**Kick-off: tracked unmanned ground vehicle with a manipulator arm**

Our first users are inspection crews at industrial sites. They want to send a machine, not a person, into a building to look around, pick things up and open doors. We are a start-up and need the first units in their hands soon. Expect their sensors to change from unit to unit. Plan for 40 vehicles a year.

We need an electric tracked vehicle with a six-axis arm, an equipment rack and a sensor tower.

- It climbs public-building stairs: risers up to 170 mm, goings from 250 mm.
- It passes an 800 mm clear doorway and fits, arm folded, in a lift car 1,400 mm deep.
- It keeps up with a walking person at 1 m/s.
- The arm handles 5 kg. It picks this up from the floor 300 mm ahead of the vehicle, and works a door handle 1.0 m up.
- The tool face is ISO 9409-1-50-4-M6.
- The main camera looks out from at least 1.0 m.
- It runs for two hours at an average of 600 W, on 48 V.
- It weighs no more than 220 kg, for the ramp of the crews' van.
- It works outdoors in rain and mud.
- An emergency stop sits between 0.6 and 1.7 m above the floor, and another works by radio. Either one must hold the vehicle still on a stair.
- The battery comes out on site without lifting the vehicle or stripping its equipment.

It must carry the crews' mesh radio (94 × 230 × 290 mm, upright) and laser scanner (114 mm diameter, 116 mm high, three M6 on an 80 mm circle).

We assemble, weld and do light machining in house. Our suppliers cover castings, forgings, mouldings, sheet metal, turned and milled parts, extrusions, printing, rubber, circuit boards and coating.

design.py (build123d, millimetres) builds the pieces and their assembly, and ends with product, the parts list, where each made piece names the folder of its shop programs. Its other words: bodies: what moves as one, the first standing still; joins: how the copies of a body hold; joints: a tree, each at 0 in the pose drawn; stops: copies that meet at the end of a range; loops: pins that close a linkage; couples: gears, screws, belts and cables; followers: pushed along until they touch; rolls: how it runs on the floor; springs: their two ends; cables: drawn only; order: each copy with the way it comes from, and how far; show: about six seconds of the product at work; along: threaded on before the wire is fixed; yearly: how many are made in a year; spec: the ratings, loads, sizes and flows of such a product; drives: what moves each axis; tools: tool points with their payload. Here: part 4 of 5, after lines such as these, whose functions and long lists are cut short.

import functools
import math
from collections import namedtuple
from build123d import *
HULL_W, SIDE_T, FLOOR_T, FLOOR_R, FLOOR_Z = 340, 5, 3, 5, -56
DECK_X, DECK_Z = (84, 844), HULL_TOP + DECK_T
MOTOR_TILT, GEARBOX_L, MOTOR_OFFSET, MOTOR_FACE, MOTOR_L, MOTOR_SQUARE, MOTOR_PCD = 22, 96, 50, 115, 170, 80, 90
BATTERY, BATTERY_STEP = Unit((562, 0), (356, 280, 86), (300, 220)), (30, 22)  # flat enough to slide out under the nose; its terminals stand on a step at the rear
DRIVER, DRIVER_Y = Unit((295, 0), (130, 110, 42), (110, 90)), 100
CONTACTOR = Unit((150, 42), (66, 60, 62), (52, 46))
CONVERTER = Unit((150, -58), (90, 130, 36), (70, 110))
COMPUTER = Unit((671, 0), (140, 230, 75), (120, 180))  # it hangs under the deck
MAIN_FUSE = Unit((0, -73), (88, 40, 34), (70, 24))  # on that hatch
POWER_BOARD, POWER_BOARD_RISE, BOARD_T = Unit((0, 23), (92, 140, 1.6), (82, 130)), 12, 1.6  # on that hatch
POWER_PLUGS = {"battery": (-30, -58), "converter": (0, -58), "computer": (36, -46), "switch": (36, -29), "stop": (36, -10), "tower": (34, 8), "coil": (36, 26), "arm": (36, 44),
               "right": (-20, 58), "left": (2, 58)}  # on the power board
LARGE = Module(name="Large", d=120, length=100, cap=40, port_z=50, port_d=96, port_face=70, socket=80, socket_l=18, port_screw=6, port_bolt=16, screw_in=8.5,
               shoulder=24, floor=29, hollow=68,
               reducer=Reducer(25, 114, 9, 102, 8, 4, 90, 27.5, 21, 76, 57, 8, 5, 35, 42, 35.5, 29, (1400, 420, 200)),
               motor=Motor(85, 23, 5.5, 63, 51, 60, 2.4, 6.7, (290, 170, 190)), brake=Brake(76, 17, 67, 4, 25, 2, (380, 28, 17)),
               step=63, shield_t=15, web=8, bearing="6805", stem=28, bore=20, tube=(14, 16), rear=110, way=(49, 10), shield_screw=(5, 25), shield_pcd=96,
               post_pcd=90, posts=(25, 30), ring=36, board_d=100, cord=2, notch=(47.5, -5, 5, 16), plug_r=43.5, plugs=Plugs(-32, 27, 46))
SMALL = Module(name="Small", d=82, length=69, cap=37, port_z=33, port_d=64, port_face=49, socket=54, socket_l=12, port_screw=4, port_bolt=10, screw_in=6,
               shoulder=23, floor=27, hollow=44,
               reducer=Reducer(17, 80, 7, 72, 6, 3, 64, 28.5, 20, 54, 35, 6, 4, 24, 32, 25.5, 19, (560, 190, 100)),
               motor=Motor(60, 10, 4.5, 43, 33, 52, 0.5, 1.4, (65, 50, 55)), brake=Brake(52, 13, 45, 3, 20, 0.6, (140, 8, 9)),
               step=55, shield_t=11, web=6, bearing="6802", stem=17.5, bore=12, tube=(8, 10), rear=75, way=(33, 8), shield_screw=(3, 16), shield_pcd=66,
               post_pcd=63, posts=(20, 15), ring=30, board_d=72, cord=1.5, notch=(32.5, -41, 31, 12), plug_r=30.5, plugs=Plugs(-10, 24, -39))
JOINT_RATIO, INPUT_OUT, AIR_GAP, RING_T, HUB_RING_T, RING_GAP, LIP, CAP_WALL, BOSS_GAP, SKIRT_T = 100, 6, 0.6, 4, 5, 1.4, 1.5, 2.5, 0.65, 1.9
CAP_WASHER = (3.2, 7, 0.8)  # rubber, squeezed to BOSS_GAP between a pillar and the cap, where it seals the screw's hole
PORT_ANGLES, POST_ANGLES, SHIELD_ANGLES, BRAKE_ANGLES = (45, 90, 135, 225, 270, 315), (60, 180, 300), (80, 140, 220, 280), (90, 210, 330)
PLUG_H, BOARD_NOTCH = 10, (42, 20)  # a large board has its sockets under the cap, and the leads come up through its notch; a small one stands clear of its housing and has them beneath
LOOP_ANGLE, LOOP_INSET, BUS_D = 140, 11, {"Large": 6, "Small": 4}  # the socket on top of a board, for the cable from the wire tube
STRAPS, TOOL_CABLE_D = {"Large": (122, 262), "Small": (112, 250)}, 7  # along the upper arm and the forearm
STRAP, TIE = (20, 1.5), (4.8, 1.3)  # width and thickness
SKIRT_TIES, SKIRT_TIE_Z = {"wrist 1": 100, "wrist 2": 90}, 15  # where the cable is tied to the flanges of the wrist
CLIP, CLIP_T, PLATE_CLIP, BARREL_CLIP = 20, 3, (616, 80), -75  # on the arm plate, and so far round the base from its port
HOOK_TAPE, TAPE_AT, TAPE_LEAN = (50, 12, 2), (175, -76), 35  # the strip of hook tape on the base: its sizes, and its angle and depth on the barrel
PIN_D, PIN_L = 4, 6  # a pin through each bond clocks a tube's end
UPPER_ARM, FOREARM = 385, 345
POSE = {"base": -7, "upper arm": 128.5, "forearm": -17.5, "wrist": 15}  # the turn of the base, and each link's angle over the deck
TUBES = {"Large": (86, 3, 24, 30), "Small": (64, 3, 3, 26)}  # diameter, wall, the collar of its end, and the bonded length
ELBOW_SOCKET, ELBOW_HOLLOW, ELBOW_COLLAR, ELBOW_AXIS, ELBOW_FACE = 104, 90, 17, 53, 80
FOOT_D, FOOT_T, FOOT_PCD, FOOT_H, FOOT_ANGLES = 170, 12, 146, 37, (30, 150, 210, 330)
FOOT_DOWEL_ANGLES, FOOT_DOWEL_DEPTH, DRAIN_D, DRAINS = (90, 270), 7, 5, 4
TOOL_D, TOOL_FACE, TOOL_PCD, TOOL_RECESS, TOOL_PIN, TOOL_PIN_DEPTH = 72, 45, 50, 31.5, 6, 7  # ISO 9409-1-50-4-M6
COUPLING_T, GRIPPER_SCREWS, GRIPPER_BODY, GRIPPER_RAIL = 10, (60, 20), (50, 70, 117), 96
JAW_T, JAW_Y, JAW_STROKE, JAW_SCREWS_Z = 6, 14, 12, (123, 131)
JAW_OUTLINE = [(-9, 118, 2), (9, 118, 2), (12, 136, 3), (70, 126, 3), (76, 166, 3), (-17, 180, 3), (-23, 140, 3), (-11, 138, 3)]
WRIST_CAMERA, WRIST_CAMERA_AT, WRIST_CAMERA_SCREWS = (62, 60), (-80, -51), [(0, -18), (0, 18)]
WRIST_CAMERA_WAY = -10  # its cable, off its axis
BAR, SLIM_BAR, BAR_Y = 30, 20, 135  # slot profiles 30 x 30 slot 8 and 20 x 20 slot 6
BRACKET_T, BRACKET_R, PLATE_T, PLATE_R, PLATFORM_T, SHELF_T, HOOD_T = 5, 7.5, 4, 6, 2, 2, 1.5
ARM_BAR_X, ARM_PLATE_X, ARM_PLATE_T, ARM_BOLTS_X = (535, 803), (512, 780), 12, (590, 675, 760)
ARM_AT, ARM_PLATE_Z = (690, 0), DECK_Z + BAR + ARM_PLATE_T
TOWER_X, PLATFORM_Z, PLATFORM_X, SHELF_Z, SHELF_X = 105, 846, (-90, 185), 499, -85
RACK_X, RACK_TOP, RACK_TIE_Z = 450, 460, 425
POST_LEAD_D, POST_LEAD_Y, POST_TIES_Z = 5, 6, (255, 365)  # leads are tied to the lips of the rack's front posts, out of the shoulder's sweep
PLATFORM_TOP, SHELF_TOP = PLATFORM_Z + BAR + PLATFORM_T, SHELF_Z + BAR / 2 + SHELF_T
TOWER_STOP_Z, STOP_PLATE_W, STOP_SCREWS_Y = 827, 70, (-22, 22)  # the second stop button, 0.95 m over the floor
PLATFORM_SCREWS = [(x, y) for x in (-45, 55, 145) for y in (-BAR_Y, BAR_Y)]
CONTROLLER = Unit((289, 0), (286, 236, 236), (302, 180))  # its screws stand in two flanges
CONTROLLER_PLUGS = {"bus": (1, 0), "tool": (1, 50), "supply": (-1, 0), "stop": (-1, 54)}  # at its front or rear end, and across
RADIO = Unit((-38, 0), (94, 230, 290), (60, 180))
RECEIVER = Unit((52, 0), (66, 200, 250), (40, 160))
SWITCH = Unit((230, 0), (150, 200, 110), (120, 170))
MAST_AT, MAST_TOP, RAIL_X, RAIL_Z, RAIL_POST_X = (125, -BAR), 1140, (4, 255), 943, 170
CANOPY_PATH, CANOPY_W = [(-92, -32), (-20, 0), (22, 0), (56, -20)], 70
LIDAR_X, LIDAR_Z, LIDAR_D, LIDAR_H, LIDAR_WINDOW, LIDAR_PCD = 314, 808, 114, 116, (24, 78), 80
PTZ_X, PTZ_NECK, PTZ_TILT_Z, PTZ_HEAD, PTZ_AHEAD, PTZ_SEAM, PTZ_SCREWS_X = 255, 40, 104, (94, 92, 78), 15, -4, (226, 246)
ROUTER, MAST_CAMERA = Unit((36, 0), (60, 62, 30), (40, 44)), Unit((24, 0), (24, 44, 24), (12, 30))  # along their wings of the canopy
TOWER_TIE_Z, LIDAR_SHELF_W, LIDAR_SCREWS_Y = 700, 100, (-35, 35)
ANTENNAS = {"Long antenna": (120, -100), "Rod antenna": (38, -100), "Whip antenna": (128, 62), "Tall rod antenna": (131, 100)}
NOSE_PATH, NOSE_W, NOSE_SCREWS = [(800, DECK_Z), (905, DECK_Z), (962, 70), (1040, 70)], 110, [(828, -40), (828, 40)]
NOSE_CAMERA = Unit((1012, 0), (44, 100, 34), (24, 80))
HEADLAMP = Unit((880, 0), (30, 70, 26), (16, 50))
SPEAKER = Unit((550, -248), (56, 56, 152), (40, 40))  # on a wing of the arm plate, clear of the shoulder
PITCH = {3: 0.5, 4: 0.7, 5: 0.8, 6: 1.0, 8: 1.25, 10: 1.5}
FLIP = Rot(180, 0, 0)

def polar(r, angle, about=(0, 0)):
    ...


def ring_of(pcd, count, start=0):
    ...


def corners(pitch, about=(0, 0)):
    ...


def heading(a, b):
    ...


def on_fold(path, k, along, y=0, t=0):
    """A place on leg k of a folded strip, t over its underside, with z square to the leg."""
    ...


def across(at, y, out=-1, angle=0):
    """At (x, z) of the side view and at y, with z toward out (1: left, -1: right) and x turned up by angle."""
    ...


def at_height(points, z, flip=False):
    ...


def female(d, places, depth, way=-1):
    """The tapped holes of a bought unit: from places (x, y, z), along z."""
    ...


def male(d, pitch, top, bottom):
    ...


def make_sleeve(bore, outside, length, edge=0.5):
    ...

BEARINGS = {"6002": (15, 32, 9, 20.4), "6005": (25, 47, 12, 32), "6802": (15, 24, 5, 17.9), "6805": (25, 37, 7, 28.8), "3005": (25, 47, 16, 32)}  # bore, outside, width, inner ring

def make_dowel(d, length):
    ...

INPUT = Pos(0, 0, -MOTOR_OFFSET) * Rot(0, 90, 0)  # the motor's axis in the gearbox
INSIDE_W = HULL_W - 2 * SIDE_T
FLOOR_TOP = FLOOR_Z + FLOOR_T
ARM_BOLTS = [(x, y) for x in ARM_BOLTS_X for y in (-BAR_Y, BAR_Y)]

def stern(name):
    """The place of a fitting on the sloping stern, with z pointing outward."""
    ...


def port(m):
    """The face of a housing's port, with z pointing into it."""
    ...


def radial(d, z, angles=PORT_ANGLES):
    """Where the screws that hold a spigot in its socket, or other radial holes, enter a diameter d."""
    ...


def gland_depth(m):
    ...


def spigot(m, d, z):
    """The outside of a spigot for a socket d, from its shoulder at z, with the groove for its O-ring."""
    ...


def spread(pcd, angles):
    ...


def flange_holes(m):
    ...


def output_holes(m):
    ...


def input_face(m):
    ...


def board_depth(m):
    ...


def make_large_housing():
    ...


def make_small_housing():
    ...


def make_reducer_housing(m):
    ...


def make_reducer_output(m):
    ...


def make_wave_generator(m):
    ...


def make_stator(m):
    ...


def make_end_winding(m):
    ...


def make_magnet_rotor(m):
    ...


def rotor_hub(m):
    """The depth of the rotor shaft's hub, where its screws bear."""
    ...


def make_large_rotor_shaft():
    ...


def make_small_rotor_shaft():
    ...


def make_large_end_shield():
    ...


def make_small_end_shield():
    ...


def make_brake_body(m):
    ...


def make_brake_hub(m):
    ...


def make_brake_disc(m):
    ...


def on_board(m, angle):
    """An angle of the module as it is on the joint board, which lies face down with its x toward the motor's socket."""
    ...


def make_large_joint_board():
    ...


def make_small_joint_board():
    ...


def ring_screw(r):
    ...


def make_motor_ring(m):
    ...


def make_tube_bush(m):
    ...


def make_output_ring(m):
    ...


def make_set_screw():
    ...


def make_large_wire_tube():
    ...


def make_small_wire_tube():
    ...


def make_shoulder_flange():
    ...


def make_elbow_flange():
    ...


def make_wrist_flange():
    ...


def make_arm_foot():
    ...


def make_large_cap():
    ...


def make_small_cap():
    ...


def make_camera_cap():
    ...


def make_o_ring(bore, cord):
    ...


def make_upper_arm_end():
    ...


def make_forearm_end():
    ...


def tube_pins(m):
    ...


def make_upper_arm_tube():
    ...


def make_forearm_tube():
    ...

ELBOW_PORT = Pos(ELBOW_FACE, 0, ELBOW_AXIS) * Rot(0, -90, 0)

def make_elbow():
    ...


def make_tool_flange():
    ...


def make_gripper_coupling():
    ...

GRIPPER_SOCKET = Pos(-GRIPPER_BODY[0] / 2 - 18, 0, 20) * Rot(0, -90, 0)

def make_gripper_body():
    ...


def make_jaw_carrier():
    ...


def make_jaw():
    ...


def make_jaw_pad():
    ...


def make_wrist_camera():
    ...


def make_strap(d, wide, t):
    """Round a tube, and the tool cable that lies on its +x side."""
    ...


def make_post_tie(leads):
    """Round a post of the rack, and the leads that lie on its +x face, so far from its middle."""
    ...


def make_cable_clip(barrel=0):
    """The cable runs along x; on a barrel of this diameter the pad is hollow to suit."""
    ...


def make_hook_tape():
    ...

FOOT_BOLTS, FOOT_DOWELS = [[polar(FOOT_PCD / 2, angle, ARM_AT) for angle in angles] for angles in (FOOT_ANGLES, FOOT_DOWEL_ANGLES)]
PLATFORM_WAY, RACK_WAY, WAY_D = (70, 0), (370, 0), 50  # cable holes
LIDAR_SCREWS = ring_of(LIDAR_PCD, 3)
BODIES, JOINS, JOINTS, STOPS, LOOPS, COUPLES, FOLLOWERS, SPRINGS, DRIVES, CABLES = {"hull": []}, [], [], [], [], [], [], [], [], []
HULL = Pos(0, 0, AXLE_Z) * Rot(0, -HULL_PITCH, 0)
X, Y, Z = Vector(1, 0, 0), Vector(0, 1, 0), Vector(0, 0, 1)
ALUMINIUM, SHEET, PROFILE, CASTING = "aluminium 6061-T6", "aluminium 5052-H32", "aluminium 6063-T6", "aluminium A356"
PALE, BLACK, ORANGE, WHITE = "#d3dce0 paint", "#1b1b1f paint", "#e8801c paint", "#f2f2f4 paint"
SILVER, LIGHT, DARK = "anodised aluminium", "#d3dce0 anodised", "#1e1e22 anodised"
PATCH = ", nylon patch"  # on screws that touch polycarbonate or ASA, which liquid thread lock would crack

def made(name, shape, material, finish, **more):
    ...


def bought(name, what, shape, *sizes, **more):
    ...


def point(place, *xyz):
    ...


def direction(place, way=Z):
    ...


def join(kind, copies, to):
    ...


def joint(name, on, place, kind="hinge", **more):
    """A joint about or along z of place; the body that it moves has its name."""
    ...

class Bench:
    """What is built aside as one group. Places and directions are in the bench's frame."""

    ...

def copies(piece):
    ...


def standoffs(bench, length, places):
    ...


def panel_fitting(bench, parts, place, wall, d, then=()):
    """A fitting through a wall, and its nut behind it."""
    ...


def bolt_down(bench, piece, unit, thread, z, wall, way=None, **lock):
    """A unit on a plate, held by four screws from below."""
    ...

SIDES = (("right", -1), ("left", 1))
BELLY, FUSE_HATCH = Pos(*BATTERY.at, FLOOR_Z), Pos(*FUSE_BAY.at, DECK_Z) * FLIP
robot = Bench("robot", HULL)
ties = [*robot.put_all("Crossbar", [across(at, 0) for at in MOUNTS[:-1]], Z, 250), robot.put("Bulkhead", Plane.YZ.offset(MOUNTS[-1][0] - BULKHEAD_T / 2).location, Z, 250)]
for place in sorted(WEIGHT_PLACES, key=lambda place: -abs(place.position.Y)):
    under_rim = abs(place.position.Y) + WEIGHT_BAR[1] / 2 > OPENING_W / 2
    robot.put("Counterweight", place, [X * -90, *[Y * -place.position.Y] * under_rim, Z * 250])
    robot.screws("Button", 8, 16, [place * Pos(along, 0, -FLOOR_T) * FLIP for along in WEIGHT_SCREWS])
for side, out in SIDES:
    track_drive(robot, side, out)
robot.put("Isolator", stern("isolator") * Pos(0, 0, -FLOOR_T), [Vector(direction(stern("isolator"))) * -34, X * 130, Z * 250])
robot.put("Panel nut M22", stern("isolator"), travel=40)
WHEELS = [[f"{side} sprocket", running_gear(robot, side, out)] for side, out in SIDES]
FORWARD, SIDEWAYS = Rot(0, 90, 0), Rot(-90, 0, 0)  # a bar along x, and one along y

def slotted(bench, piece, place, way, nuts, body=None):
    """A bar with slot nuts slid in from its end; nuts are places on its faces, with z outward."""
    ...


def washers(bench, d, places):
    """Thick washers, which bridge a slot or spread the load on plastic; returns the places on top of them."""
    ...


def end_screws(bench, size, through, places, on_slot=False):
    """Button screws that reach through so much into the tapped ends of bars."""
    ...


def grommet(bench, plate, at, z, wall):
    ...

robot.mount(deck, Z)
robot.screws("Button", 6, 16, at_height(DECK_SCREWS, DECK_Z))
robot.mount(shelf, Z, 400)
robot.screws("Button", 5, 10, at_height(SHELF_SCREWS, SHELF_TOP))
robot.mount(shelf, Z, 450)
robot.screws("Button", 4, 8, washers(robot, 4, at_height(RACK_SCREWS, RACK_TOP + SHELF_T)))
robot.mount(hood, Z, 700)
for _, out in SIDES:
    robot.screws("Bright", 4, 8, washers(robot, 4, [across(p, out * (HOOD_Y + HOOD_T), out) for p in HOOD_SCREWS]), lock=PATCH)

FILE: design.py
head, middle = Bench("sensor head", HULL), PLATFORM_Z + BAR / 2
ties = (PLATFORM_X[0] + BAR / 2, PLATFORM_X[1] - BAR / 2)
lidar_screws = [Pos(PLATFORM_X[1], y, middle) * FORWARD * Rot(0, 0, 90) for y in LIDAR_SCREWS_Y]
slotted(head, "Tower tie", Pos(ties[1], BAR / 2 - BAR_Y, middle) * SIDEWAYS, Z, lidar_screws)
for _, out in SIDES:
    slotted(head, "Platform bar", Pos(PLATFORM_X[0], out * BAR_Y, middle) * FORWARD, Y * out, at_height([p for p in PLATFORM_SCREWS if p[1] * out > 0], PLATFORM_Z + BAR))
rear = Pos(PLATFORM_X[0], 0, 0) * Rot(0, -90, 0)
stop_screws, tower_stop = [rear * Pos(middle, y) * Rot(0, 0, 90) for y in STOP_SCREWS_Y], rear * Pos(TOWER_STOP_Z, 0, PLATFORM_T)
slotted(head, "Tower tie", Pos(ties[0], BAR / 2 - BAR_Y, middle) * SIDEWAYS, Z, stop_screws)
for _, out in SIDES:
    end_screws(head, BAR, BAR, [across((x, middle), out * (BAR_Y + BAR / 2), out) for x in ties], on_slot=True)
grommet(head, head.put("Platform", Pos(0, 0, PLATFORM_Z + BAR)), PLATFORM_WAY, PLATFORM_Z + BAR, PLATFORM_T)
head.screws("Button", 5, 10, at_height(PLATFORM_SCREWS, PLATFORM_TOP))
head.put("Stop plate", rear)
head.screws("Button", 5, 10, [place * Pos(0, 0, PLATFORM_T) for place in stop_screws])
button = panel_fitting(head, [("Stop button", "hull"), ("Stop mushroom", "tower stop button")], tower_stop, PLATFORM_T, 22, [Z * -100])
joint("tower stop button", "hull", HULL * tower_stop * FLIP, "slide", range=[0, 5], holds_by=button[::-1])
head.put("Mast", Pos(*MAST_AT, PLATFORM_TOP))
end_screws(head, BAR, PLATFORM_T, at_height([MAST_AT], PLATFORM_Z + BAR, flip=True))
head.put("Rail post", Pos(RAIL_POST_X, 0, PLATFORM_TOP))
end_screws(head, BAR, BAR + PLATFORM_T, at_height([(RAIL_POST_X, 0)], PLATFORM_Z, flip=True), on_slot=True)
head.put("Head rail", Pos(RAIL_X[0], 0, RAIL_Z) * FORWARD, Y)
end_screws(head, BAR, BAR, at_height([(RAIL_POST_X, 0)], RAIL_Z + BAR / 2), on_slot=True)
head.screws("Cap", 8, 80, washers(head, 8, [across((MAST_AT[0], RAIL_Z), MAST_AT[1] - BAR / 2)]))
head.put("Nut M8", *washers(head, 8, [across((MAST_AT[0], RAIL_Z), BAR / 2, 1)]))
pan = Pos(PTZ_X, 0, RAIL_Z + BAR / 2)
tilt = pan * Pos(0, 0, PTZ_TILT_Z)
camera = head.step([head.lay("Camera base", pan), head.lay("Camera lamp", pan), head.lay("Camera turret", pan, "camera pan"), head.lay("Camera head", tilt, "camera tilt"), head.lay("Camera lens", tilt, "camera tilt")], Z, 250)
head.screws("Button", 6, 45, washers(head, 6, at_height([(x, 0) for x in PTZ_SCREWS_X], RAIL_Z - BAR / 2, flip=True)))
joint("camera pan", "hull", HULL * pan)  # endless, on its slip ring
joint("camera tilt", "camera pan", HULL * tilt * SIDEWAYS, range=[-50, 20])
DRIVES += [{"joint": name, "by": pair, "rated": 0.8, "peak": 2, "speed": 60} for name, pair in (("camera pan", camera[0:3:2]), ("camera tilt", camera[2:4]))]
scanner = Bench("scanner", HULL)
scanner.put("Lidar shelf")
scanner.step([scanner.lay(piece, Pos(LIDAR_X, 0, LIDAR_Z)) for piece in ("Lidar base", "Lidar window", "Lidar top")], Z, 150)
scanner.screws("Button", 6, 14, at_height([(LIDAR_X + x, y) for x, y in LIDAR_SCREWS], LIDAR_Z - BRACKET_T, flip=True))
head.mount(scanner, -Z)
head.screws("Button", 5, 12, [p * Pos(0, 0, BRACKET_T) for p in lidar_screws])
canopy = Bench("canopy", HULL * Pos(*MAST_AT, MAST_TOP))
canopy.put("Canopy")
for piece, leg, unit in (("Router", 0, ROUTER), ("Mast camera", 2, MAST_CAMERA)):
    canopy.put(piece, on_fold(CANOPY_PATH, leg, *unit.at) * FLIP)
    canopy.screws("Bright", 3, 10, [on_fold(CANOPY_PATH, leg, *p, PLATE_T) for p in corners(unit.screws, unit.at)], lock=PATCH)
head.mount(canopy, Z)
end_screws(head, BAR, PLATE_T, at_height([MAST_AT], MAST_TOP + PLATE_T))
robot.mount(head, Z)
end_screws(robot, BAR, BAR + PLATFORM_T, at_height([(TOWER_X, y) for y in (-BAR_Y, BAR_Y)], PLATFORM_TOP))
for name, at in ANTENNAS.items():
    robot.put(name, Pos(*at, PLATFORM_TOP), [Z * 14, Y * math.copysign(200, at[1])])
    robot.put("Panel nut M12", Pos(*at, PLATFORM_Z + BAR) * FLIP, [Z * -45, X * -300] if at[0] < TOWER_X else [Z * -100, X * 400])

nose = Bench("nose", HULL)
nose.put("Nose bracket")
bolt_down(nose, "Headlamp", HEADLAMP, 3, DECK_Z + BRACKET_T, BRACKET_T)
bolt_down(nose, "Nose camera", NOSE_CAMERA, 4, NOSE_PATH[-1][1] + BRACKET_T, BRACKET_T)
robot.mount(nose, Z)
robot.screws("Button", 6, 20, at_height(NOSE_SCREWS, DECK_Z + BRACKET_T))
robot.put_all("Arm bar", [Pos(ARM_BAR_X[0], y, DECK_Z + BAR / 2) * FORWARD for y in (-BAR_Y, BAR_Y)], Z)
plate = Bench("arm plate", HULL)
arm_plate = plate.put("Arm plate", Pos(0, 0, DECK_Z + BAR))
join("press", plate.put_all("Dowel", at_height(FOOT_DOWELS, ARM_PLATE_Z - FOOT_DOWEL_DEPTH), travel=20), arm_plate)
bolt_down(plate, "Loudspeaker", SPEAKER, 4, ARM_PLATE_Z, ARM_PLATE_T, lock=PATCH)
robot.mount(plate, Z)
robot.screws("Cap", 8, 60, at_height(ARM_BOLTS, ARM_PLATE_Z))

# ---------------------------------------------------------------- arm
REDUCER_TORQUES = {"Large": "87 N m at 2000 rpm, 140 on average, 204 peak", "Small": "31 N m at 2000 rpm, 51 on average, 70 peak"}

for m, (housing, shaft, shield, tube, board, cap) in (
        (LARGE, (make_large_housing, make_large_rotor_shaft, make_large_end_shield, make_large_wire_tube, make_large_joint_board, make_large_cap)),
        (SMALL, (make_small_housing, make_small_rotor_shaft, make_small_end_shield, make_small_wire_tube, make_small_joint_board, make_small_cap))):
    made(f"{m.name} housing", housing, CASTING, ORANGE)
    made(f"{m.name} rotor shaft", shaft, "aluminium 7075-T6", "aluminium")
    made(f"{m.name} end shield", shield, ALUMINIUM, "aluminium")
    made(f"{m.name} wire tube", tube, ALUMINIUM, "aluminium")
    made(f"{m.name} joint board", board, "FR4", "green")
    made(f"{m.name} cap", cap, "PA12", "#25262c plastic")
    r, motor, brake = m.reducer, m.motor, m.brake
    what = f"strain wave reducer, high-torque hollow unit size {r.size}, {JOINT_RATIO} to 1, {REDUCER_TORQUES[m.name]}, with crossed roller output bearing and seals"
    bought(f"{m.name} reducer housing", what, make_reducer_housing, m, material="alloy steel", finish="blackened steel", grams=r.grams[0])
    bought(f"{m.name} reducer output", what, make_reducer_output, m, material="bearing steel", finish="bright steel", grams=r.grams[1],
           threads=female(r.output_screw, [(*p, r.face) for p in output_holes(m)], 2.5 * r.output_screw))
    bought(f"{m.name} wave generator", what, make_wave_generator, m, material="alloy steel", finish="bright steel", grams=r.grams[2],
           threads=female(3, [(*p, -input_face(m)) for p in ring_of(r.input_pcd, 4)], 5.5, 1))
    what = f"frameless brushless motor {motor.d} x {motor.stack}, 48 V, {motor.torque} N m, peak {motor.peak} N m"
    bought(f"{m.name} stator", what, make_stator, m, material="laminated silicon steel", finish="steel", grams=motor.grams[0])
    bought(f"{m.name} winding", what, make_end_winding, m, material="copper, potted", finish="copper", grams=motor.grams[1] / 2)
    bought(f"{m.name} rotor", what, make_magnet_rotor, m, material="steel ring with neodymium magnets", finish="nickel", grams=motor.grams[2])
    what = f"thin hollow-shaft spring-applied brake {brake.torque} N m, 48 V 6 W"
    bought(f"{m.name} brake", what, make_brake_body, m, material="steel", finish="zinc steel", grams=brake.grams[0])
    bought(f"{m.name} brake disc", what, make_brake_disc, m, material="steel disc with linings", finish="black linings", grams=brake.grams[1])
    bought(f"{m.name} brake hub", what, make_brake_hub, m, material="steel", finish="blackened steel", grams=brake.grams[2])
    # A nonius ring on either side of the board, each 0.5 from its own chip; the field of its poles, 1.5 mm wide on a large ring and 1.28 on a small one, does not reach through the board
    what = "absolute magnetic nonius encoder ring, axial, two tracks"
    bought(f"{m.name} motor encoder ring", f"{what}, {m.ring} x {BEARINGS[m.bearing][0]} x {RING_T}", make_motor_ring, m, material="steel with bonded ferrite", finish="blackened steel", grams=m.ring / 2)
    bought(f"{m.name} output encoder ring", f"{what}, on a set screw hub, {m.ring} x {m.tube[1]} x {HUB_RING_T}", make_output_ring, m, material="steel with bonded ferrite",
           finish="blackened steel", grams=m.ring / 2, threads=[{"male": False, "d": 3, "pitch": PITCH[3], "from": point(ring_screw(m.ring / 2)), "to": point(ring_screw(m.tube[1] / 2))}])
    bought(f"{m.name} tube bush", f"flanged plain bush {m.tube[1]} x {m.tube[1] + 2}, plastic", make_tube_bush, m, material="filled pa6 with solid lubricant", finish="dark grey plastic", grams=m.tube[1] / 50)
    bought(f"{m.name} cap seal", f"ORING {m.rear + 1}x{m.cord}", make_o_ring, m.rear + 1, m.cord, finish="black rubber")  # silicone, 40 Shore A, which the cap's three screws can squeeze
bought("Cap washer", "self-adhesive rubber washer {} x {} x {}".format(*CAP_WASHER), make_sleeve, *CAP_WASHER, 0.1, material="rubber EPDM", finish="black rubber", grams=0.03)
bought("Bond pin", f"ISO2338 {PIN_D}x{PIN_L}", make_dowel, PIN_D, PIN_L)
bought("Set screw M3x6, thread lock", "set screw with nylon tip M3 x 6", make_set_screw, material="steel, nylon tip", finish="blackened steel", grams=0.25, threads=male(3, PITCH[3], 0, -6))
made("Camera cap", make_camera_cap, "PA12", "#25262c plastic")
made("Elbow", make_elbow, CASTING, ORANGE)
made("Upper arm tube", make_upper_arm_tube, ALUMINIUM, ORANGE)
made("Forearm tube", make_forearm_tube, ALUMINIUM, ORANGE)
for name, shape in (("Arm foot", make_arm_foot), ("Shoulder flange", make_shoulder_flange), ("Elbow flange", make_elbow_flange), ("Wrist flange", make_wrist_flange),
                    ("Upper arm end", make_upper_arm_end), ("Forearm end", make_forearm_end), ("Tool flange", make_tool_flange)):
    made(name, shape, ALUMINIUM, DARK)
made("Gripper coupling", make_gripper_coupling, ALUMINIUM, SILVER)
made("Jaw", make_jaw, ALUMINIUM, "#a9a9ad paint")
made("Jaw pad", make_jaw_pad, "rubber EPDM", "black rubber")
GRIPPER = "electric parallel gripper 24 V 20 W, rack and pinion, servo motor with encoder and holding brake, 250 N"
bought("Gripper body", GRIPPER, make_gripper_body, material="aluminium", finish=DARK, grams=760)
bought("Gripper carrier", GRIPPER, make_jaw_carrier, material="steel", finish="bright steel", grams=55)
bought("Wrist camera", "zoom camera with lamp ring 24 V 6 W", make_wrist_camera, material="aluminium", finish="#2c2838 paint", grams=260, threads=female(4, [(*p, 0) for p in WRIST_CAMERA_SCREWS], 10, 1))


def axes(origin, x, z):
    return Plane(origin, x_dir=x, z_dir=z).location


def slant(angle):
    return X.rotate(Axis.Y, -angle)


ARM = HULL * Pos(*ARM_AT, ARM_PLATE_Z + FOOT_H + LARGE.port_z) * Rot(0, 0, POSE["base"])  # on the first axis, at the height of the second
upper, fore, wrist, tool = (slant(angle) for angle in (POSE["upper arm"], POSE["forearm"], POSE["wrist"], POSE["wrist"] - 90))
AT_SHOULDER = Y * (LARGE.port_face + LARGE.shoulder)
AT_ELBOW = AT_SHOULDER + upper * UPPER_ARM
AT_WRIST_1 = AT_ELBOW + fore * FOREARM + Y * (SMALL.port_z - LARGE.shoulder - ELBOW_AXIS)
AT_WRIST_2 = AT_WRIST_1 + Y * (SMALL.shoulder + SMALL.port_face) + wrist * SMALL.port_z
AT_WRIST_3 = AT_WRIST_2 + wrist * (SMALL.shoulder + SMALL.port_face) + tool * SMALL.port_z
# An axis: its module, its seat, where its port and its output point, the x of its flange, its flange, and the links of its housing and its output
ArmAxis = namedtuple("ArmAxis", "m seat port out clock flange housed driven")
AXES = {"base": ArmAxis(LARGE, Z * -LARGE.port_z, Y, -Z, X.rotate(Axis.Z, -POSE["base"]), "Arm foot", "shoulder link", "hull"),
        "shoulder": ArmAxis(LARGE, AT_SHOULDER, upper, -Y, Z, "Shoulder flange", "upper arm", "shoulder link"),
        "elbow": ArmAxis(LARGE, AT_ELBOW, -upper, -Y, fore, "Elbow flange", "upper arm", "forearm"),
        "wrist 1": ArmAxis(SMALL, AT_WRIST_1, -fore, Y, wrist, "Wrist flange", "forearm", "wrist link 1"),
        "wrist 2": ArmAxis(SMALL, AT_WRIST_2, -Y, wrist, tool, "Wrist flange", "wrist link 1", "wrist link 2"),
        "wrist 3": ArmAxis(SMALL, AT_WRIST_3, -wrist, tool, wrist, "Wrist flange", "wrist link 2", "tool")}
HOUSED = {name: ARM * axes(a.seat, a.port, a.out) for name, a in AXES.items()}
DRIVEN = {name: ARM * axes(a.seat, a.clock, a.out) for name, a in AXES.items()}
ZERO = {"base": POSE["base"], "shoulder": 90 - POSE["upper arm"], "elbow": POSE["upper arm"] - POSE["forearm"], "wrist 1": POSE["forearm"] - POSE["wrist"], "wrist 2": 0, "wrist 3": 0}  # from the arm stretched upright
TRAVEL, RATINGS = 175, {"Large": (140, 200, 140), "Small": (24, 54, 180)}  # rated and peak N m, degrees a second


def spigot_seal(bench, m, socket, shoulder, body):
    """The O-ring of a spigot whose shoulder is at this place."""
    bore, (_, (_, near), _, (_, far), *_) = socket - 2 * m.cord + 0.5, spigot(m, socket, 0)
    name = bought(f"Spigot seal {socket}", f"ORING {bore}x{m.cord}", make_o_ring, bore, m.cord, finish="black rubber")
    bench.put(name, shoulder * Pos(0, 0, (near + far) / 2), travel=30, body=body)


def joint_module(name):
    a, rotor = AXES[name], f"{name} rotor"
    m, r, size = a.m, a.m.reducer, a.m.name
    bench, clock = Bench(f"{name} joint", HOUSED[name], a.housed), HOUSED[name].inverse() * DRIVEN[name]
    housing = bench.put(f"{size} housing")
    stack = Pos(0, 0, -m.motor.seat)
    stator, *_, magnets = bench.step([bench.lay(f"{size} stator", stack), *[bench.lay(f"{size} winding", stack * Pos(0, 0, z)) for z in (-m.motor.ends, m.motor.stack)],
                                      bench.lay(f"{size} rotor", stack * Pos(0, 0, -2), rotor)], Z, 100)
    gear = Bench(f"{name} reducer", bench.frame, a.housed)
    _, output, generator = gear.step([gear.lay(f"{size} reducer housing", Location()), gear.lay(f"{size} reducer output", clock, a.driven), gear.lay(f"{size} wave generator", Location(), rotor)], Z, 0)
    shaft = gear.put(f"{size} rotor shaft", way=-Z, body=rotor)
    gear.screws("Cap", 3, round(rotor_hub(m) - input_face(m) + 4.5), at_height(ring_of(r.input_pcd, 4), -rotor_hub(m), flip=True), rotor)
    bench.mount(gear, Z)
    bench.screws("Cap", r.screw, 4 * r.screw, at_height(flange_holes(m), r.flange_t))
    join("glue", stator, housing)
    join("glue", magnets, shaft)

    back = -m.step - m.shield_t
    end = Bench(f"{name} end shield", bench.frame, a.housed)
    shield = end.put(f"{size} end shield", Pos(0, 0, -m.step))
    end.bearing(m.bearing, Pos(0, 0, back + m.web - BEARINGS[m.bearing][2]), shaft, shield, rotor, a.housed)
    bench.mount(end, -Z)
    bench.screws("Cap", *m.shield_screw, at_height(spread(m.shield_pcd, SHIELD_ANGLES), back, flip=True))
    *_, hub = bench.step([bench.lay(f"{size} brake", Pos(0, 0, back)), *[bench.lay(f"{size} brake {part}", Pos(0, 0, back), rotor) for part in ("disc", "hub")]], -Z, 100)
    join("press", hub, shaft)
    bench.screws("Cap", m.brake.screw, m.brake.bolt, at_height(spread(m.brake.pcd, BRAKE_ANGLES), back - m.brake.length, flip=True))
    join("glue", bench.put(f"{size} motor encoder ring", Pos(0, 0, RING_GAP - board_depth(m)), -Z, body=rotor), shaft)

    out = Bench(f"{name} output", bench.frame, a.driven)
    flange = out.put(a.flange, clock)
    join("glue", out.put(f"{size} wire tube", way=-Z), flange)  # against the lip, and square in a jig
    if name != "base":
        spigot_seal(out, m, ELBOW_SOCKET if name == "elbow" else m.socket, Pos(0, 0, m.shoulder), a.driven)
    bench.mount(out, Z)
    bench.screws("Cap", r.output_screw, {5: 18, 4: 14}[r.output_screw], [clock * p for p in at_height(output_holes(m), m.floor)], a.driven)
    posts = spread(m.post_pcd, POST_ANGLES)
    standoffs(bench, m.posts[0], at_height(posts, back, flip=True))
    drive = Bench(f"{name} board", bench.frame * Pos(0, 0, -board_depth(m)) * Rot(0, 0, on_board(m, 0)) * FLIP, a.housed)
    board = drive.put(f"{size} joint board")
    join("press", drive.put(f"{size} tube bush", Pos(0, 0, BOARD_T), travel=20), board)
    bench.mount(drive, -Z)
    standoffs(bench, m.posts[1], at_height(posts, -board_depth(m) - BOARD_T, flip=True))
    ring = Pos(0, 0, -board_depth(m) - BOARD_T - RING_GAP) * FLIP
    bench.put(f"{size} output encoder ring", ring, body=a.driven)
    bench.put("Set screw M3x6, thread lock", ring * ring_screw(m.tube[1] / 2 + 6), travel=10, body=a.driven)

    housing_moves = name in ("base", "shoulder")
    on, moves = (a.driven, a.housed) if housing_moves else (a.housed, a.driven)
    sense = FLIP if name in ("base", "shoulder", "elbow") else Location()
    joint(name, on, bench.frame * sense, moves=moves, range=[-TRAVEL - ZERO[name], TRAVEL - ZERO[name]])
    joint(rotor, a.housed, bench.frame * sense)
    COUPLES.append({"follows": rotor, "drive": name, "ratio": JOINT_RATIO if housing_moves else -JOINT_RATIO, "between": [generator, output], "unit": True})
    DRIVES.append({"joint": name, "by": [stator, magnets], **dict(zip(("rated", "peak", "speed"), RATINGS[size])), "brake": True})
    return bench


def close_module(bench, name):
    """The cap goes on when the bus has been threaded and plugged in."""
    a, at = AXES[name], HOUSED[name]
    m = a.m
    bench.put(f"{m.name} cap seal", at * Pos(0, 0, gland_depth(m) / 2 - m.length) * FLIP, travel=20, body=a.housed)
    pillar_tops = at_height(spread(m.post_pcd, POST_ANGLES), -board_depth(m) - BOARD_T - m.posts[1], flip=True)
    bench.put_all("Cap washer", [at * p for p in pillar_tops], travel=20, body=a.housed)
    bench.put("Camera cap" if name == "wrist 3" else f"{m.name} cap", at, -Vector(direction(at)), m.cap + 10, a.housed)
    bench.screws("Button", 3, 10 if m is LARGE else 8, [at * p for p in at_height(spread(m.post_pcd, POST_ANGLES), -m.length - m.cap, flip=True)], a.housed)


def port_screws(bench, m, face, body, d=None, length=None):
    """Six screws, set in sealant, round a socket whose face is given in the product's frame."""
    for place in radial(d or m.port_d, m.screw_in):
        bench.screws("Sunk", m.port_screw, length or m.port_bolt, [bench.frame.inverse() * face * place], body)


def link_tube(m, name, near, far, body):
    """A tube with an end bonded into each mouth, between two ports."""
    bench = Bench(name.lower(), Location(), body)
    at = near * FLIP * Pos(0, 0, TUBES[m.name][2])
    tube = bench.put(f"{name} tube", at)
    for face, pin in zip((near, far), tube_pins(m)):
        end = bench.put(f"{name} end", face)
        join("glue", end, tube)  # epoxy
        join("press", bench.put("Bond pin", at * pin * Pos(0, 0, -PIN_L - 0.1), travel=20), end)
        spigot_seal(bench, m, m.socket, face, body)
    return bench


arm = Bench("arm", Location())
ports = {name: HOUSED[name] * port(a.m) for name, a in AXES.items()}
outward = lambda face: -Vector(direction(face))
elbow_face = DRIVEN["elbow"] * Pos(0, 0, LARGE.shoulder)
arm.mount(joint_module("base"), Z)
arm.mount(joint_module("shoulder"), outward(ports["base"]))
port_screws(arm, LARGE, ports["base"], "shoulder link")
arm.mount(link_tube(LARGE, "Upper arm", ports["shoulder"], ports["elbow"], "upper arm"), outward(ports["shoulder"]))
port_screws(arm, LARGE, ports["shoulder"], "upper arm")
arm.mount(joint_module("elbow"), outward(ports["shoulder"]))
port_screws(arm, LARGE, ports["elbow"], "upper arm")
arm.put("Elbow", elbow_face, body="forearm")
port_screws(arm, LARGE, elbow_face, "forearm", LARGE.d)
arm.mount(link_tube(SMALL, "Forearm", elbow_face * ELBOW_PORT, ports["wrist 1"], "forearm"), outward(elbow_face * ELBOW_PORT))
port_screws(arm, SMALL, elbow_face * ELBOW_PORT, "forearm")
for name in ("wrist 1", "wrist 2", "wrist 3"):
    arm.mount(joint_module(name), -outward(ports[name]))
    port_screws(arm, SMALL, ports[name], AXES[name].housed)
for name in AXES:
    close_module(arm, name)
camera_at = HOUSED["wrist 3"] * Pos(WRIST_CAMERA_AT[0], 0, WRIST_CAMERA_AT[1])
arm.put("Wrist camera", camera_at, body="wrist link 2")
arm.screws("Button", 4, 14, [camera_at * p for p in at_height(WRIST_CAMERA_SCREWS, -6, flip=True)], "wrist link 2")
tool_flange = arm.put("Tool flange", DRIVEN["wrist 3"] * Pos(0, 0, SMALL.shoulder), body="tool")
port_screws(arm, SMALL, DRIVEN["wrist 3"] * Pos(0, 0, SMALL.shoulder), "tool", TOOL_D, 14)
TOOL = DRIVEN["wrist 3"] * Pos(0, 0, TOOL_FACE)
join("press", arm.put("Dowel", TOOL * Pos(TOOL_PCD / 2, 0, -6), body="tool"), tool_flange)
arm.put("Gripper coupling", TOOL, body="tool")
arm.screws("Sunk", 6, 18, [TOOL * p for p in at_height(ring_of(TOOL_PCD, 4, 45), COUPLING_T)], "tool")
GRIP = TOOL * Pos(0, 0, COUPLING_T)
JAWS = (("jaw", 1), ("other jaw", -1))
gripper, *carriers = arm.step([arm.lay("Gripper body", GRIP, "tool"), *[arm.lay("Gripper carrier", GRIP * Rot(0, 0, 90 - 90 * out), name) for name, out in JAWS]], Vector(direction(GRIP)), 150)
arm.screws("Cap", 4, 14, [GRIP * p for p in at_height(corners(GRIPPER_SCREWS), 6)], "tool")
for (name, out), carrier in zip(JAWS, carriers):
    finger = Bench(name, GRIP * across((0, 0), out * (JAW_Y + JAW_T / 2) + JAW_T / 2), name)
    tip, heel = JAW_OUTLINE[4:6]
    blade = finger.put("Jaw")
    pad = Location(polar(3, heading(tip, heel), tip), heading(tip, heel)) * Pos(0, 0, JAW_T / 2) * Rot(0, 90, 0)
    join("glue", finger.put("Jaw pad", pad, -Vector(direction(pad, Y))), blade)
    arm.mount(finger, Vector(direction(GRIP)))
    arm.screws("Cap", 4, 18, [GRIP * across((0, z), out * (JAW_Y + JAW_T + 12), out) for z in JAW_SCREWS_Z], name)
    joint(name, "tool", GRIP * across((0, 0), 0, out), "slide", range=[-JAW_STROKE, JAW_STROKE])
    STOPS.append({"joint": name, "at": JAW_STROKE, "between": [carrier, gripper]})
COUPLES.append({"follows": "other jaw", "drive": "jaw", "ratio": 1, "between": carriers[::-1], "unit": True})
DRIVES.append({"joint": "jaw", "by": [gripper, carriers[0]], "rated": 250, "peak": 250, "speed": 50, "brake": True})
robot.mount(arm, [Z * 60, X * 700])
for (x, y), place in zip(FOOT_BOLTS, at_height(FOOT_BOLTS, ARM_PLATE_Z + FOOT_T)):
    robot.screws("Cap", 8, 22, [place], way=[Z * 23, X * (x - ARM_AT[0]) / 2, Y * math.copysign(400, y)] if y > 0 else None)

# ---------------------------------------------------------------- cables
# 48 V rail: battery, 30 Ah -> 60 A fuse -> isolator -> contactor; 16 mm2.
#   Behind the contactor: two track drivers (25 A, 60 A peak, 6 mm2 each) and the arm controller (10 A, 25 A peak, 6 mm2).
#   Each track driver feeds its motor and brake by one cable, and reads the Hall sensors and the encoder by another.
#   The arm controller feeds the arm bus (48 V and CAN), which runs from board to board through the hollow shafts; its pins go into their plugs after it is threaded.
#   To the elbow the bus carries 8 A, 15 A peak, on two contacts and two wires of 0.75 mm2 a pole; beyond it 3.5 A on one. A large motor's 10.5 A has two contacts a phase.
#   The bus and the motor leads are bundles of loose silicone wires, which bend singly under the caps
#   The boards are alike, so the last one has a socket to spare, which takes the plug that ends the CAN line
#   Each joint board drives its motor and its brake, and reads the two encoder rings with its own chips.
#   Ahead of the contactor, by a short sleeved lead: power board (10 A fuse) -> converter. The charge socket goes to the battery's management board.
# 24 V rail: converter, 15 A -> power board -> computer (3.8 A, 7.5 A fuse), switch (4.6 A, 10 A fuse), stop receiver (2 A fuse) and stop circuit (1.1 A, 3 A fuse).
#   The switch powers eight units over Ethernet, 91 W of its 150: radio, scanner, three cameras, router, lamp and loudspeaker. With the computer and the arm controller it uses ten ports.
#   The arm controller feeds the gripper and the wrist camera.
# Stop circuit: two channels run through the stern button, the stop receiver and the tower button, and each holds a force-guided relay on the power board.
#   One pole of each relay feeds one channel of the safe torque off of both track drivers and of the arm controller's stop input, which kills the arm bus and so closes its six brakes.
#   The other two poles, in series, feed the contactor's coil and both track brakes: a stop closes these even while the motors generate on the way down a stair.
#   The computer keeps running; it reads the back contacts of the relays and the contactor's mirror contact, and does not drive off while one of them is stuck.
# CAN: computer -> right track driver -> left track driver.
# Sockets of one board differ in series or pin count, unless their pins are alike; the arm's stop lead leaves the pin of the brakes' supply empty.
# The leads of the battery, of the fuse hatch and of the computer are 0.3 m longer than drawn, so that each comes out on its hatch or with the deck
LEAD, RED_LEAD, WHITE_LEAD, YELLOW_LEAD = "black rubber", "red plastic", "white plastic", "#c9a23a plastic"


def at(frame, *points, body="hull"):
    return [(body, Vector(point(frame, *p))) for p in points]


def cable(d, finish, stops, bend=3.3):
    """Straight runs between the stops, with bends of so many diameters where there is room for them."""
    runs = [b[1] - a[1] for a, b in zip(stops, stops[1:])]
    wanted = [0, *[bend * d * math.tan(math.radians(a.get_angle(b) / 2)) for a, b in zip(runs, runs[1:])], 0]
    room = [min(1, 0.98 * run.length / (a + b + 0.01)) for run, a, b in zip(runs, wanted, wanted[1:])]
    through = [(*stops[0], runs[0])]
    for k, ((body, corner), before, after) in enumerate(zip(stops[1:], runs, runs[1:])):
        reach = wanted[k + 1] * min(room[k:k + 2])
        through += [(body, corner - before.normalized() * reach, before), (body, corner + after.normalized() * reach, after)] if reach > 0.5 else [(body, corner, after)]
    through.append((*stops[-1], runs[-1]))
    CABLES.append({"d": d, "finish": finish, "through": [[body, [round(v, 2) for v in p], [round(v, 4) for v in way.normalized()]] for body, p, way in through]})


def hull(*points):
    return at(HULL, *points)


def stud(side, y=0, rise=40):
    """From a stud of the contactor, upward."""
    return [(CONTACTOR.at[0] + side * CONTACTOR.size[0] / 4, CONTACTOR.at[1] + y, FLOOR_TOP + CONTACTOR.size[2] + 10 + up) for up in (0, rise)]


def fuse_stud(side, drop=36):
    return at(HULL * FUSE_HATCH, *[(MAIN_FUSE.at[0] + side * MAIN_FUSE.size[0] / 4, MAIN_FUSE.at[1], MAIN_FUSE.size[2] + 10 + down) for down in (0, drop)])


def terminal(out, end, y, rise=40):
    """From a terminal at the front or the rear end of a track driver, upward."""
    return [(DRIVER.at[0] + end * (DRIVER.size[0] / 2 - 7), out * y, FLOOR_TOP + DRIVER.size[2] + up) for up in (0, rise)]


def plug(name, drop=45, x=0):
    return at(HULL * FUSE_HATCH * Pos(*POWER_BOARD.at), *[(POWER_PLUGS[name][0] + x, POWER_PLUGS[name][1], POWER_BOARD_RISE + BOARD_T + PLUG_H + down) for down in (0, drop)])


def behind(name, deep, y=0, reach=30):
    """Into the back of a fitting on the stern."""
    return at(HULL * stern(name), (0, y, -deep - reach), (0, y, -deep))


def gland(name, y=0, inside=45, outside=45):
    return at(HULL * stern(name), (0, y, -inside), (0, y, outside))


def lane(y, z, *stations):
    """Along the hull, between the motors and over the crossbars."""
    return hull(*[(x, y, z) for x in stations])


def pole(y, rise, x=0):
    """From a terminal of the battery, upward."""
    return [(BATTERY.at[0] + (BATTERY_STEP[0] - BATTERY.size[0]) / 2 + x, y, FLOOR_Z + BATTERY.size[2] - BATTERY_STEP[1] + 8 + up) for up in (0, rise)]


def computer_port(y, z, reach=30):
    return hull(*[(COMPUTER.at[0] - COMPUTER.size[0] / 2 - out, y, z) for out in (0, reach)])


def controller_plug(name, reach=40, y=0):
    end, across_at = CONTROLLER_PLUGS[name]
    return hull(*[(CONTROLLER.at[0] + end * (CONTROLLER.size[0] / 2 + 6 + out), across_at + y, DECK_Z + 50) for out in (0, reach)])


cable(8, RED_LEAD, hull(*pole(80, 60), (480, 84, 72)) + fuse_stud(1, 50)[::-1])
cable(8, RED_LEAD, fuse_stud(-1, 32) + lane(56, 93, 420, 300) + hull((170, -56, 70)) + behind("isolator", 43, 14, 40))
cable(8, RED_LEAD, behind("isolator", 43, 0, 44)[::-1] + hull((100, 20, 58), *stud(-1, rise=36)[::-1]))
for out in (-1, 1):
    cable(6, RED_LEAD, hull(*stud(1, 3.2 * out, 32), (240, 30 + 10 * out, 51), (300, out * 100, 30), *terminal(out, 1, 120, 34)[::-1]))
    cable(6, LEAD, hull(*pole(-80 + 4 * out, 28 + 5 * out, -3), *terminal(out, 1, 100, 55 + 5 * out)[::-1]))
    motor = HULL * across((0, 0), out * INSIDE_W / 2, out, MOTOR_TILT) * INPUT * Pos(0, 0, MOTOR_FACE)
    cable(7, LEAD, at(motor, (44, 0, 92), (72, 0, 92)) + hull((240, out * 54, 62), *terminal(out, -1, 62, 30)[::-1]))
    cable(5, LEAD, at(motor, (41, 0, 154), (62, 0, 154)) + hull((275, out * 68, 50), *terminal(out, -1, 85, 30)[::-1]))
cable(4, RED_LEAD, plug("battery", 36, -2.5) + lane(35, 109, 300) + hull((150, -36, 92)) + behind("isolator", 43, -10, 26))
cable(4, LEAD, hull(*pole(-80, 64, 4), (490, -20, 76)) + plug("battery", 62, 2.5)[::-1])
cable(7, LEAD, behind("charge", 26)[::-1] + hull((130, 22, 76), (330, 22, 66), (340, 22, -5), (BATTERY.at[0] - BATTERY.size[0] / 2, 22, -5)))
cable(7, LEAD, plug("converter", 62) + hull((440, 8, 80), (250, 8, 60), (185, -20, 52), (185, -20, FLOOR_TOP + CONVERTER.size[2])))
cable(6, LEAD, plug("computer", 36) + computer_port(23, 109.4, 20)[:1])
cable(5, LEAD, plug("stop", 50) + lane(-8, 95, 300, 110) + behind("stop", 44))
cable(5, LEAD, plug("coil", 56) + hull((440, -40, 84), (260, -6, 72), (200, -12, 60), (200, -12, -5), (150, -12, -5), (150, CONTACTOR.at[1] - CONTACTOR.size[1] / 2, -5)))
for side, out in SIDES:  # safe torque off and the brake's supply
    cable(5, LEAD, plug(side, 40 + 8 * out) + hull((380, -81 if out < 0 else 0, 92 - 4 * out), *terminal(out, 1, 56, 80)[::-1]))
cable(5, LEAD, computer_port(-100, 105, 20) + hull((440, -110, 90), (370, -135, 70), *terminal(-1, 1, 140, 40)[::-1]))
cable(5, LEAD, hull(*[(DRIVER.at[0], y, FLOOR_TOP + 20) for y in (DRIVER.size[1] / 2 - DRIVER_Y, DRIVER_Y - DRIVER.size[1] / 2)]))
for finish, y, source in ((RED_LEAD, 2.6, [*stud(1, 0, 66), (110, 8, 84)]), (LEAD, -2.6, [*pole(-87, 56, 2), (330, -22, 62), (130, -16, 56)])):
    cable(5, finish, hull(*source) + gland("arm supply", -y, 42, 40) + hull((0, y, DECK_Z + 50)) + controller_plug("supply", y=y)[:1])
cable(6, LEAD, plug("arm", 22) + hull((470, -64, 128), (320, 54, 132), (130, 54, 122)) + gland("arm stop", 0, 40, 40) + hull((36, 54, DECK_Z + 50)) + controller_plug("stop")[:1])


def under(unit, x, y, drop=45):
    """Into the connector panel in the base of the radio or the stop receiver."""
    return [(unit.at[0] + x, y, SHELF_TOP - drop), (unit.at[0] + x, y, SHELF_TOP)]


def switch_port(end, y, z=25, reach=45):
    return [(SWITCH.at[0] + end * (SWITCH.size[0] / 2 + out), y, RACK_TOP + SHELF_T + z) for out in (0, reach)]


cable(7, LEAD, plug("switch", 34) + hull((460, 0, 118), (300, -54, 120), (130, -54, 120)) + gland("supply") + hull((8, -60, 470), *switch_port(-1, -60, 15, 80)[::-1]), 5)
cable(6, YELLOW_LEAD, computer_port(-20, 104, 20) + hull((300, -18, 106), (130, -18, 112)) + gland("data") + hull((50, -24, 440), *switch_port(-1, -20, 15, 60)[::-1]), 5)
cable(7, LEAD, plug("tower", 26) + hull((460, -24, 132), (300, 18, 120), (130, 18, 118)) + gland("tower") + hull((56, 12, 420), *under(RECEIVER, 4, 10)), 5)
cable(5, LEAD, hull(*[(RECEIVER.at[0] - 15, 0, z) for z in (SHELF_TOP + RECEIVER.size[2], TOWER_STOP_Z)]) + at(HULL * tower_stop, (0, 0, -44)))
cable(6, LEAD, hull(*under(RADIO, 0, 0, 28)[::-1], (20, 30, SHELF_TOP - 34), *switch_port(-1, 30, 15, 60)[::-1]))
DUCT = (TOWER_X - 4, TOWER_TIE_Z - 25)  # between the hood and the tie of the tower
riser = lambda y: [*switch_port(-1, y, 70, SWITCH.at[0] - SWITCH.size[0] / 2 - DUCT[0]), (DUCT[0], y, DUCT[1]), (150, y, DUCT[1])]
through_platform = lambda x, y: [(PLATFORM_WAY[0] + x, y, PLATFORM_Z - 40), (PLATFORM_WAY[0] + x, y, PLATFORM_TOP + 24)]
cable(5, WHITE_LEAD, hull(*riser(-70), (215, -90, 690), (215, -90, LIDAR_Z + 12), *[(*polar(r, 215, (LIDAR_X, 0)), LIDAR_Z + 12) for r in (LIDAR_D / 2 + 25, LIDAR_D / 2)]))
cable(5, WHITE_LEAD, hull(*riser(30), (150, 20, 760), *through_platform(10, 12), (140, 36, 912), *[(*polar(r, 150, (PTZ_X, 0)), RAIL_Z + BAR / 2 + 12) for r in (80, 45)]))
router, mast_camera = [HULL * Pos(*MAST_AT, MAST_TOP) * on_fold(CANOPY_PATH, leg, *unit.at) * FLIP * Pos(0, 0, unit.size[2]) for leg, unit in ((0, ROUTER), (2, MAST_CAMERA))]
cable(5, YELLOW_LEAD, hull(*riser(-20), (150, -14, 760), *through_platform(-8, -12), (55, -45, 925), (62, -45, 1000)) + at(router, (0, 0, 40), (0, 0, 0)))
cable(4, LEAD, hull(*riser(-40), (150, -26, 750), *through_platform(10, -12), (100, -65, 915), (156, -65, 985)) + at(mast_camera, (0, 0, 25), (0, 0, 0)))
for name, (x, y) in ANTENNAS.items():
    unit = RECEIVER if name == "Whip antenna" else RADIO
    port_at = (unit.at[0] + 20, math.copysign(60 + 25 * (x < TOWER_X), y))
    cable(4, LEAD, hull((*port_at, SHELF_TOP + unit.size[2]), (*port_at, PLATFORM_Z - 18), (x, y, PLATFORM_Z - 12), (x, y, PLATFORM_TOP - 12)))
through_shelf = lambda y, z: [*switch_port(1, y, 40, 25), (RACK_WAY[0], 0.4 * y, RACK_TOP + 42), (RACK_WAY[0], 0.4 * y, z)]
BY_POST = RACK_X + (SLIM_BAR + POST_LEAD_D) / 2
to_deck = lambda y, aside: [*through_shelf(y, RACK_TOP - 14), (BY_POST + 3, 0.8 * aside, RACK_TOP - 14), (BY_POST, aside, POST_TIES_Z[1] + 20), (BY_POST, aside, POST_TIES_Z[0] - 15)]
cable(5, LEAD, hull(*through_shelf(-10, DECK_Z + CONTROLLER.size[2])))
cable(POST_LEAD_D, LEAD, hull(*to_deck(-30, -BAR_Y - POST_LEAD_Y), (480, -170, ARM_PLATE_Z + 7), *[(SPEAKER.at[0] - SPEAKER.size[0] / 2 - out, SPEAKER.at[1], ARM_PLATE_Z + 7) for out in (40, 0)]))
beside_bar = lambda x, z: [(x, BAR_Y + BAR / 2 + 3, DECK_Z + z), (830, BAR_Y + BAR / 2 + 3, DECK_Z + z)]
cable(POST_LEAD_D, LEAD, hull(*to_deck(30, BAR_Y + POST_LEAD_Y), *beside_bar(490, 8), *[(HEADLAMP.at[0], HEADLAMP.size[1] / 2 + out, DECK_Z + BRACKET_T + 12) for out in (40, 0)]))
cable(POST_LEAD_D, LEAD, hull(*to_deck(10, BAR_Y - POST_LEAD_Y), *beside_bar(505, 14), (925, 70, DECK_Z + 8), (958, 30, NOSE_PATH[-1][1] + 22), (NOSE_CAMERA.at[0] - NOSE_CAMERA.size[0] / 2, 30, NOSE_PATH[-1][1] + 22)))
for k, ((side, out), leads) in enumerate(zip(SIDES, ([-POST_LEAD_Y], [-POST_LEAD_Y, POST_LEAD_Y])), 1):
    name = bought(f"{side.title()} post tie", f"nylon cable tie {TIE[0]} wide, for a profile of {SLIM_BAR}", make_post_tie, leads, material="pa6", finish="black plastic", grams=0.7, flexible=True)
    ties = [robot.lay(name, Pos(RACK_X, out * BAR_Y, z)) for z in POST_TIES_Z]
    robot.steps.append({"put": ties, "in_place": "tied"})
    join("tie", ties, f"Rack post-{k}")


def under_cap(m):
    return CAP_WALL + BUS_D[m.name] / 2 + 1 - m.length - m.cap


def by_wire_tube(name):
    """From the output flange through the hollow shaft, and in a loop that takes up the twist to the socket on the board."""
    a = AXES[name]
    m, top = a.m, -board_depth(a.m) - BOARD_T - 4.5
    socket = polar(m.board_d / 2 - LOOP_INSET, LOOP_ANGLE)
    loop = [(0, 0, under_cap(m)), (*polar(0.28 * m.board_d, LOOP_ANGLE - 85), under_cap(m)), (*polar(0.2 * m.board_d, LOOP_ANGLE - 90, socket), top), (*socket, top)]
    return at(DRIVEN[name], (0, 0, 0), body=a.driven) + at(HOUSED[name], *loop, body=a.housed)


def to_socket(m, name, r, y):
    """From the end shield's notch to a socket of the board."""
    socket, back = polar(m.plug_r, getattr(m.plugs, name)), -m.step - m.shield_t
    if m is LARGE:
        return [(r, y, back), (r, y, under_cap(m)), (*socket, under_cap(m)), (*socket, -board_depth(m) - BOARD_T - PLUG_H)]
    return [(*socket, back + 2), (*socket, PLUG_H - board_depth(m))]


def by_port(name):
    """From the port down the cable way and past the end shield to the board."""
    a = AXES[name]
    m = a.m
    return at(HOUSED[name], (m.port_face + 20, 0, -m.port_z), (m.way[0], 0, -m.port_z), (m.way[0], 0, -m.step - 1), *to_socket(m, "bus", m.way[0], 1), body=a.housed)


bend_of_elbow = at(elbow_face, (0, 0, ELBOW_AXIS), body="forearm")
cable(BUS_D["Large"], LEAD, controller_plug("bus") + hull((505, 0, DECK_Z + 14), (*ARM_AT, DECK_Z + 14)) + by_wire_tube("base"))
cable(BUS_D["Large"], LEAD, by_port("base")[:0:-1] + by_wire_tube("shoulder"))
cable(BUS_D["Large"], LEAD, by_port("shoulder")[::-1] + by_port("elbow"))
cable(BUS_D["Small"], LEAD, by_wire_tube("elbow")[::-1] + bend_of_elbow + by_port("wrist 1"))
for near, far in (("wrist 1", "wrist 2"), ("wrist 2", "wrist 3")):
    cable(BUS_D["Small"], LEAD, by_wire_tube(near)[::-1] + by_port(far)[1:])
for name, a in AXES.items():
    m, back = a.m, -a.m.step - a.m.shield_t
    cable(BUS_D[m.name] - 1, "#7a3b1c plastic", at(HOUSED[name], (m.motor.d / 2 - 3, -5, -m.motor.seat - m.motor.ends), *to_socket(m, "motor", m.way[0] - 3, -5), body=a.housed))
    lead, socket = polar(m.brake.d / 2, 10 if m is LARGE else m.plugs.brake - 4), to_socket(m, "brake", m.way[0] - 4, 7)
    cable(2, RED_LEAD, at(HOUSED[name], (*lead, back - 1), *socket[m is SMALL:], body=a.housed))

# One cable for the gripper, with a branch to the wrist camera, runs outside. It is held on every link, and between two holds it has the slack for all the travel of one joint.
UPPER = ARM * axes(AT_SHOULDER + Y * LARGE.port_z, upper.rotate(Axis.Y, -90), upper)
FORE = ARM * axes(AT_ELBOW - Y * (LARGE.shoulder + ELBOW_AXIS), fore.rotate(Axis.Y, -90), fore)
WRIST = ARM * axes(AT_WRIST_1, wrist, -tool)
HOLDS = []


def strap(name, what, d, size, place, to, body, **look):
    """It holds the cable on the +x side of place."""
    copy = arm.lay(bought(name, f"{what} {size[0]} wide, for a tube of {d}", make_strap, d, *size, grams=round(d * size[0] / 320, 1), **look), place, body)
    robot.steps.append({"put": [copy], "in_place": "tied"})
    join("tie", copy, to)
    HOLDS.append(at(place, *[((d + TOOL_CABLE_D) / 2, 0, end * (size[0] / 2 + 8)) for end in (-1, 1)], body=body))


def clip(name, barrel, place, to, body):
    bought(name, f"self-adhesive cable clip for {TOOL_CABLE_D} mm", make_cable_clip, barrel, material="pa6", finish="black plastic", grams=2)
    join("glue", robot.put(name, HULL.inverse() * place, travel=15, body=body), to)
    HOLDS.append(at(place, *[(end * CLIP, 0, CLIP_T + TOOL_CABLE_D / 2) for end in (-1, 1)], body=body))


clip("Plate clip", 0, HULL * Pos(*PLATE_CLIP, ARM_PLATE_Z) * Rot(0, 0, -135), arm_plate, "hull")
clip("Barrel clip", LARGE.d, HOUSED["base"] * radial(LARGE.d, -LARGE.port_z, [BARREL_CLIP])[0], "Large housing-1", "shoulder link")
bought("Hook tape", f"self-adhesive hook tape {HOOK_TAPE[0]} x {HOOK_TAPE[1]}", make_hook_tape, material="webbing", finish="black fabric", grams=0.6)
tape_at = HULL.inverse() * HOUSED["base"] * Rot(0, 0, TAPE_AT[0]) * Pos(0, 0, TAPE_AT[1])
join("glue", robot.put("Hook tape", tape_at, Vector(direction(tape_at, X)), 20, "shoulder link"), "Large housing-1")
for along in STRAPS["Large"]:
    strap("Upper arm strap", "hook-and-loop cable strap", TUBES["Large"][0], STRAP, UPPER * Pos(0, 0, along), "Upper arm tube-1", "upper arm", material="webbing", finish="black fabric")
for along in STRAPS["Small"]:
    strap("Forearm strap", "nylon cable tie", TUBES["Small"][0], TIE, FORE * Pos(0, 0, along), "Forearm tube-1", "forearm", material="pa6", finish="#f0e2d0 plastic", flexible=True)
for k, (name, angle) in enumerate(SKIRT_TIES.items(), 1):
    strap("Wrist tie", "nylon cable tie", SMALL.d, TIE, DRIVEN[name] * Rot(0, 0, angle) * Pos(0, 0, SKIRT_TIE_Z), f"Wrist flange-{k}", AXES[name].driven, material="pa6", finish="black plastic", flexible=True)

LEGS = [controller_plug("tool") + hull(*[(x, y, ARM_PLATE_Z + CLIP_T + TOOL_CABLE_D / 2) for x, y in ((530, 146), (640, 146), (656, 120))]),
        at(ARM, (-150, 20, -78), (-150, -60, -72), (-85, -60, -60), (-66, 0, -48), body="shoulder link"),
        at(ARM, (-75, 20, 62), (-140, 20, 70), (-165, 50, 0), (-130, 80, -62), (-75, 125, -62), body="shoulder link") + at(UPPER, (74, 0, 62), body="upper arm"),
        [],
        at(UPPER, (66, 6, 305), (78, 80, 335), body="upper arm") + at(FORE, (-72, 20, 30), (-25, 66, 40), (45, 50, 48), (42, 4, 76), body="forearm"),
        at(FORE, (42, 0, 180), body="forearm"),
        at(FORE, (40, -20, 282), (0, -50, 270), (-62, -36, 262), (-84, 10, 305), body="forearm") + at(WRIST, (-10, -26, -58), body="wrist link 1"),
        at(WRIST, (-7, 55, -52), (-10, 85, -104), (-20, 152, -78), (-28, 160, 0), (-6, 117, 0), body="wrist link 1"),
        at(WRIST, (95, 118, 0), (120, 150, -52), (70, 152, -106), (6, 120, -110), body="wrist link 2") + at(GRIP * GRIPPER_SOCKET, (0, 0, 40), (0, 0, 0), body="tool")]
cable(TOOL_CABLE_D, LEAD, [stop for leg, hold in zip(LEGS, [*HOLDS, []]) for stop in leg + hold], 3.5)
cable(5, LEAD, HOLDS[-1][1:] + at(WRIST, (92, 120, 4), (150, 120, 104), body="wrist link 2") + at(camera_at, (WRIST_CAMERA_WAY, 0, -62), (WRIST_CAMERA_WAY, 0, 0), body="wrist link 2"), 6)

if __name__ == "__main__":
    assembly = Compound(children=[
        *copies("Hull floor"),  # Hull floor
        *copies("Clinch nut"),  # Clinch nut
        *copies("Hull side"),  # Hull side
        *copies("Crossbar"),  # Crossbar
        *copies("Bulkhead"),  # Bulkhead
        *copies("Hull rim"),  # Hull rim
        *copies("Frame post"),  # Frame post
        *copies("Axle pad"),  # Axle pad
        *copies("Counterweight"),  # Counterweight
        *copies("Button screw M8x16, thread lock"),  # Button screw M8x16, thread lock
        *copies("Axle housing"),  # Axle housing
        *copies("Bearing 6005 inner ring"),  # Bearing 6005 inner ring
        *copies("Bearing 6005 outer ring"),  # Bearing 6005 outer ring
        *copies("Bearing 3005 inner ring"),  # Bearing 3005 inner ring
        *copies("Bearing 3005 outer ring"),  # Bearing 3005 outer ring
        *copies("Drive shaft"),  # Drive shaft
        *copies("Shaft seal"),  # Shaft seal
        *copies("Circlip"),  # Circlip
        *copies("Key 50"),  # Key 50
        *copies("Key 32"),  # Key 32
        *copies("Gearbox housing"),  # Gearbox housing
        *copies("Gearbox output"),  # Gearbox output
        *copies("Gearbox input"),  # Gearbox input
        *copies("Drive motor"),  # Drive motor
        *copies("Drive motor rotor"),  # Drive motor rotor
        *copies("Cap screw M5x20, thread lock"),  # Cap screw M5x20, thread lock
        *copies("Cap screw M8x40, thread lock"),  # Cap screw M8x40, thread lock
        *copies("Sprocket hub"),  # Sprocket hub
        *copies("Dowel"),  # Dowel
        *copies("Hub cap"),  # Hub cap
        *copies("Button screw M8x20, thread lock"),  # Button screw M8x20, thread lock
        *copies("Isolator"),  # Isolator
        *copies("Panel nut M22"),  # Panel nut M22
        *copies("Stop button"),  # Stop button
        *copies("Stop mushroom"),  # Stop mushroom
        *copies("Charge socket"),  # Charge socket
        *copies("Vent"),  # Vent
        *copies("Panel nut M12"),  # Panel nut M12
        *copies("Twin gland"),  # Twin gland
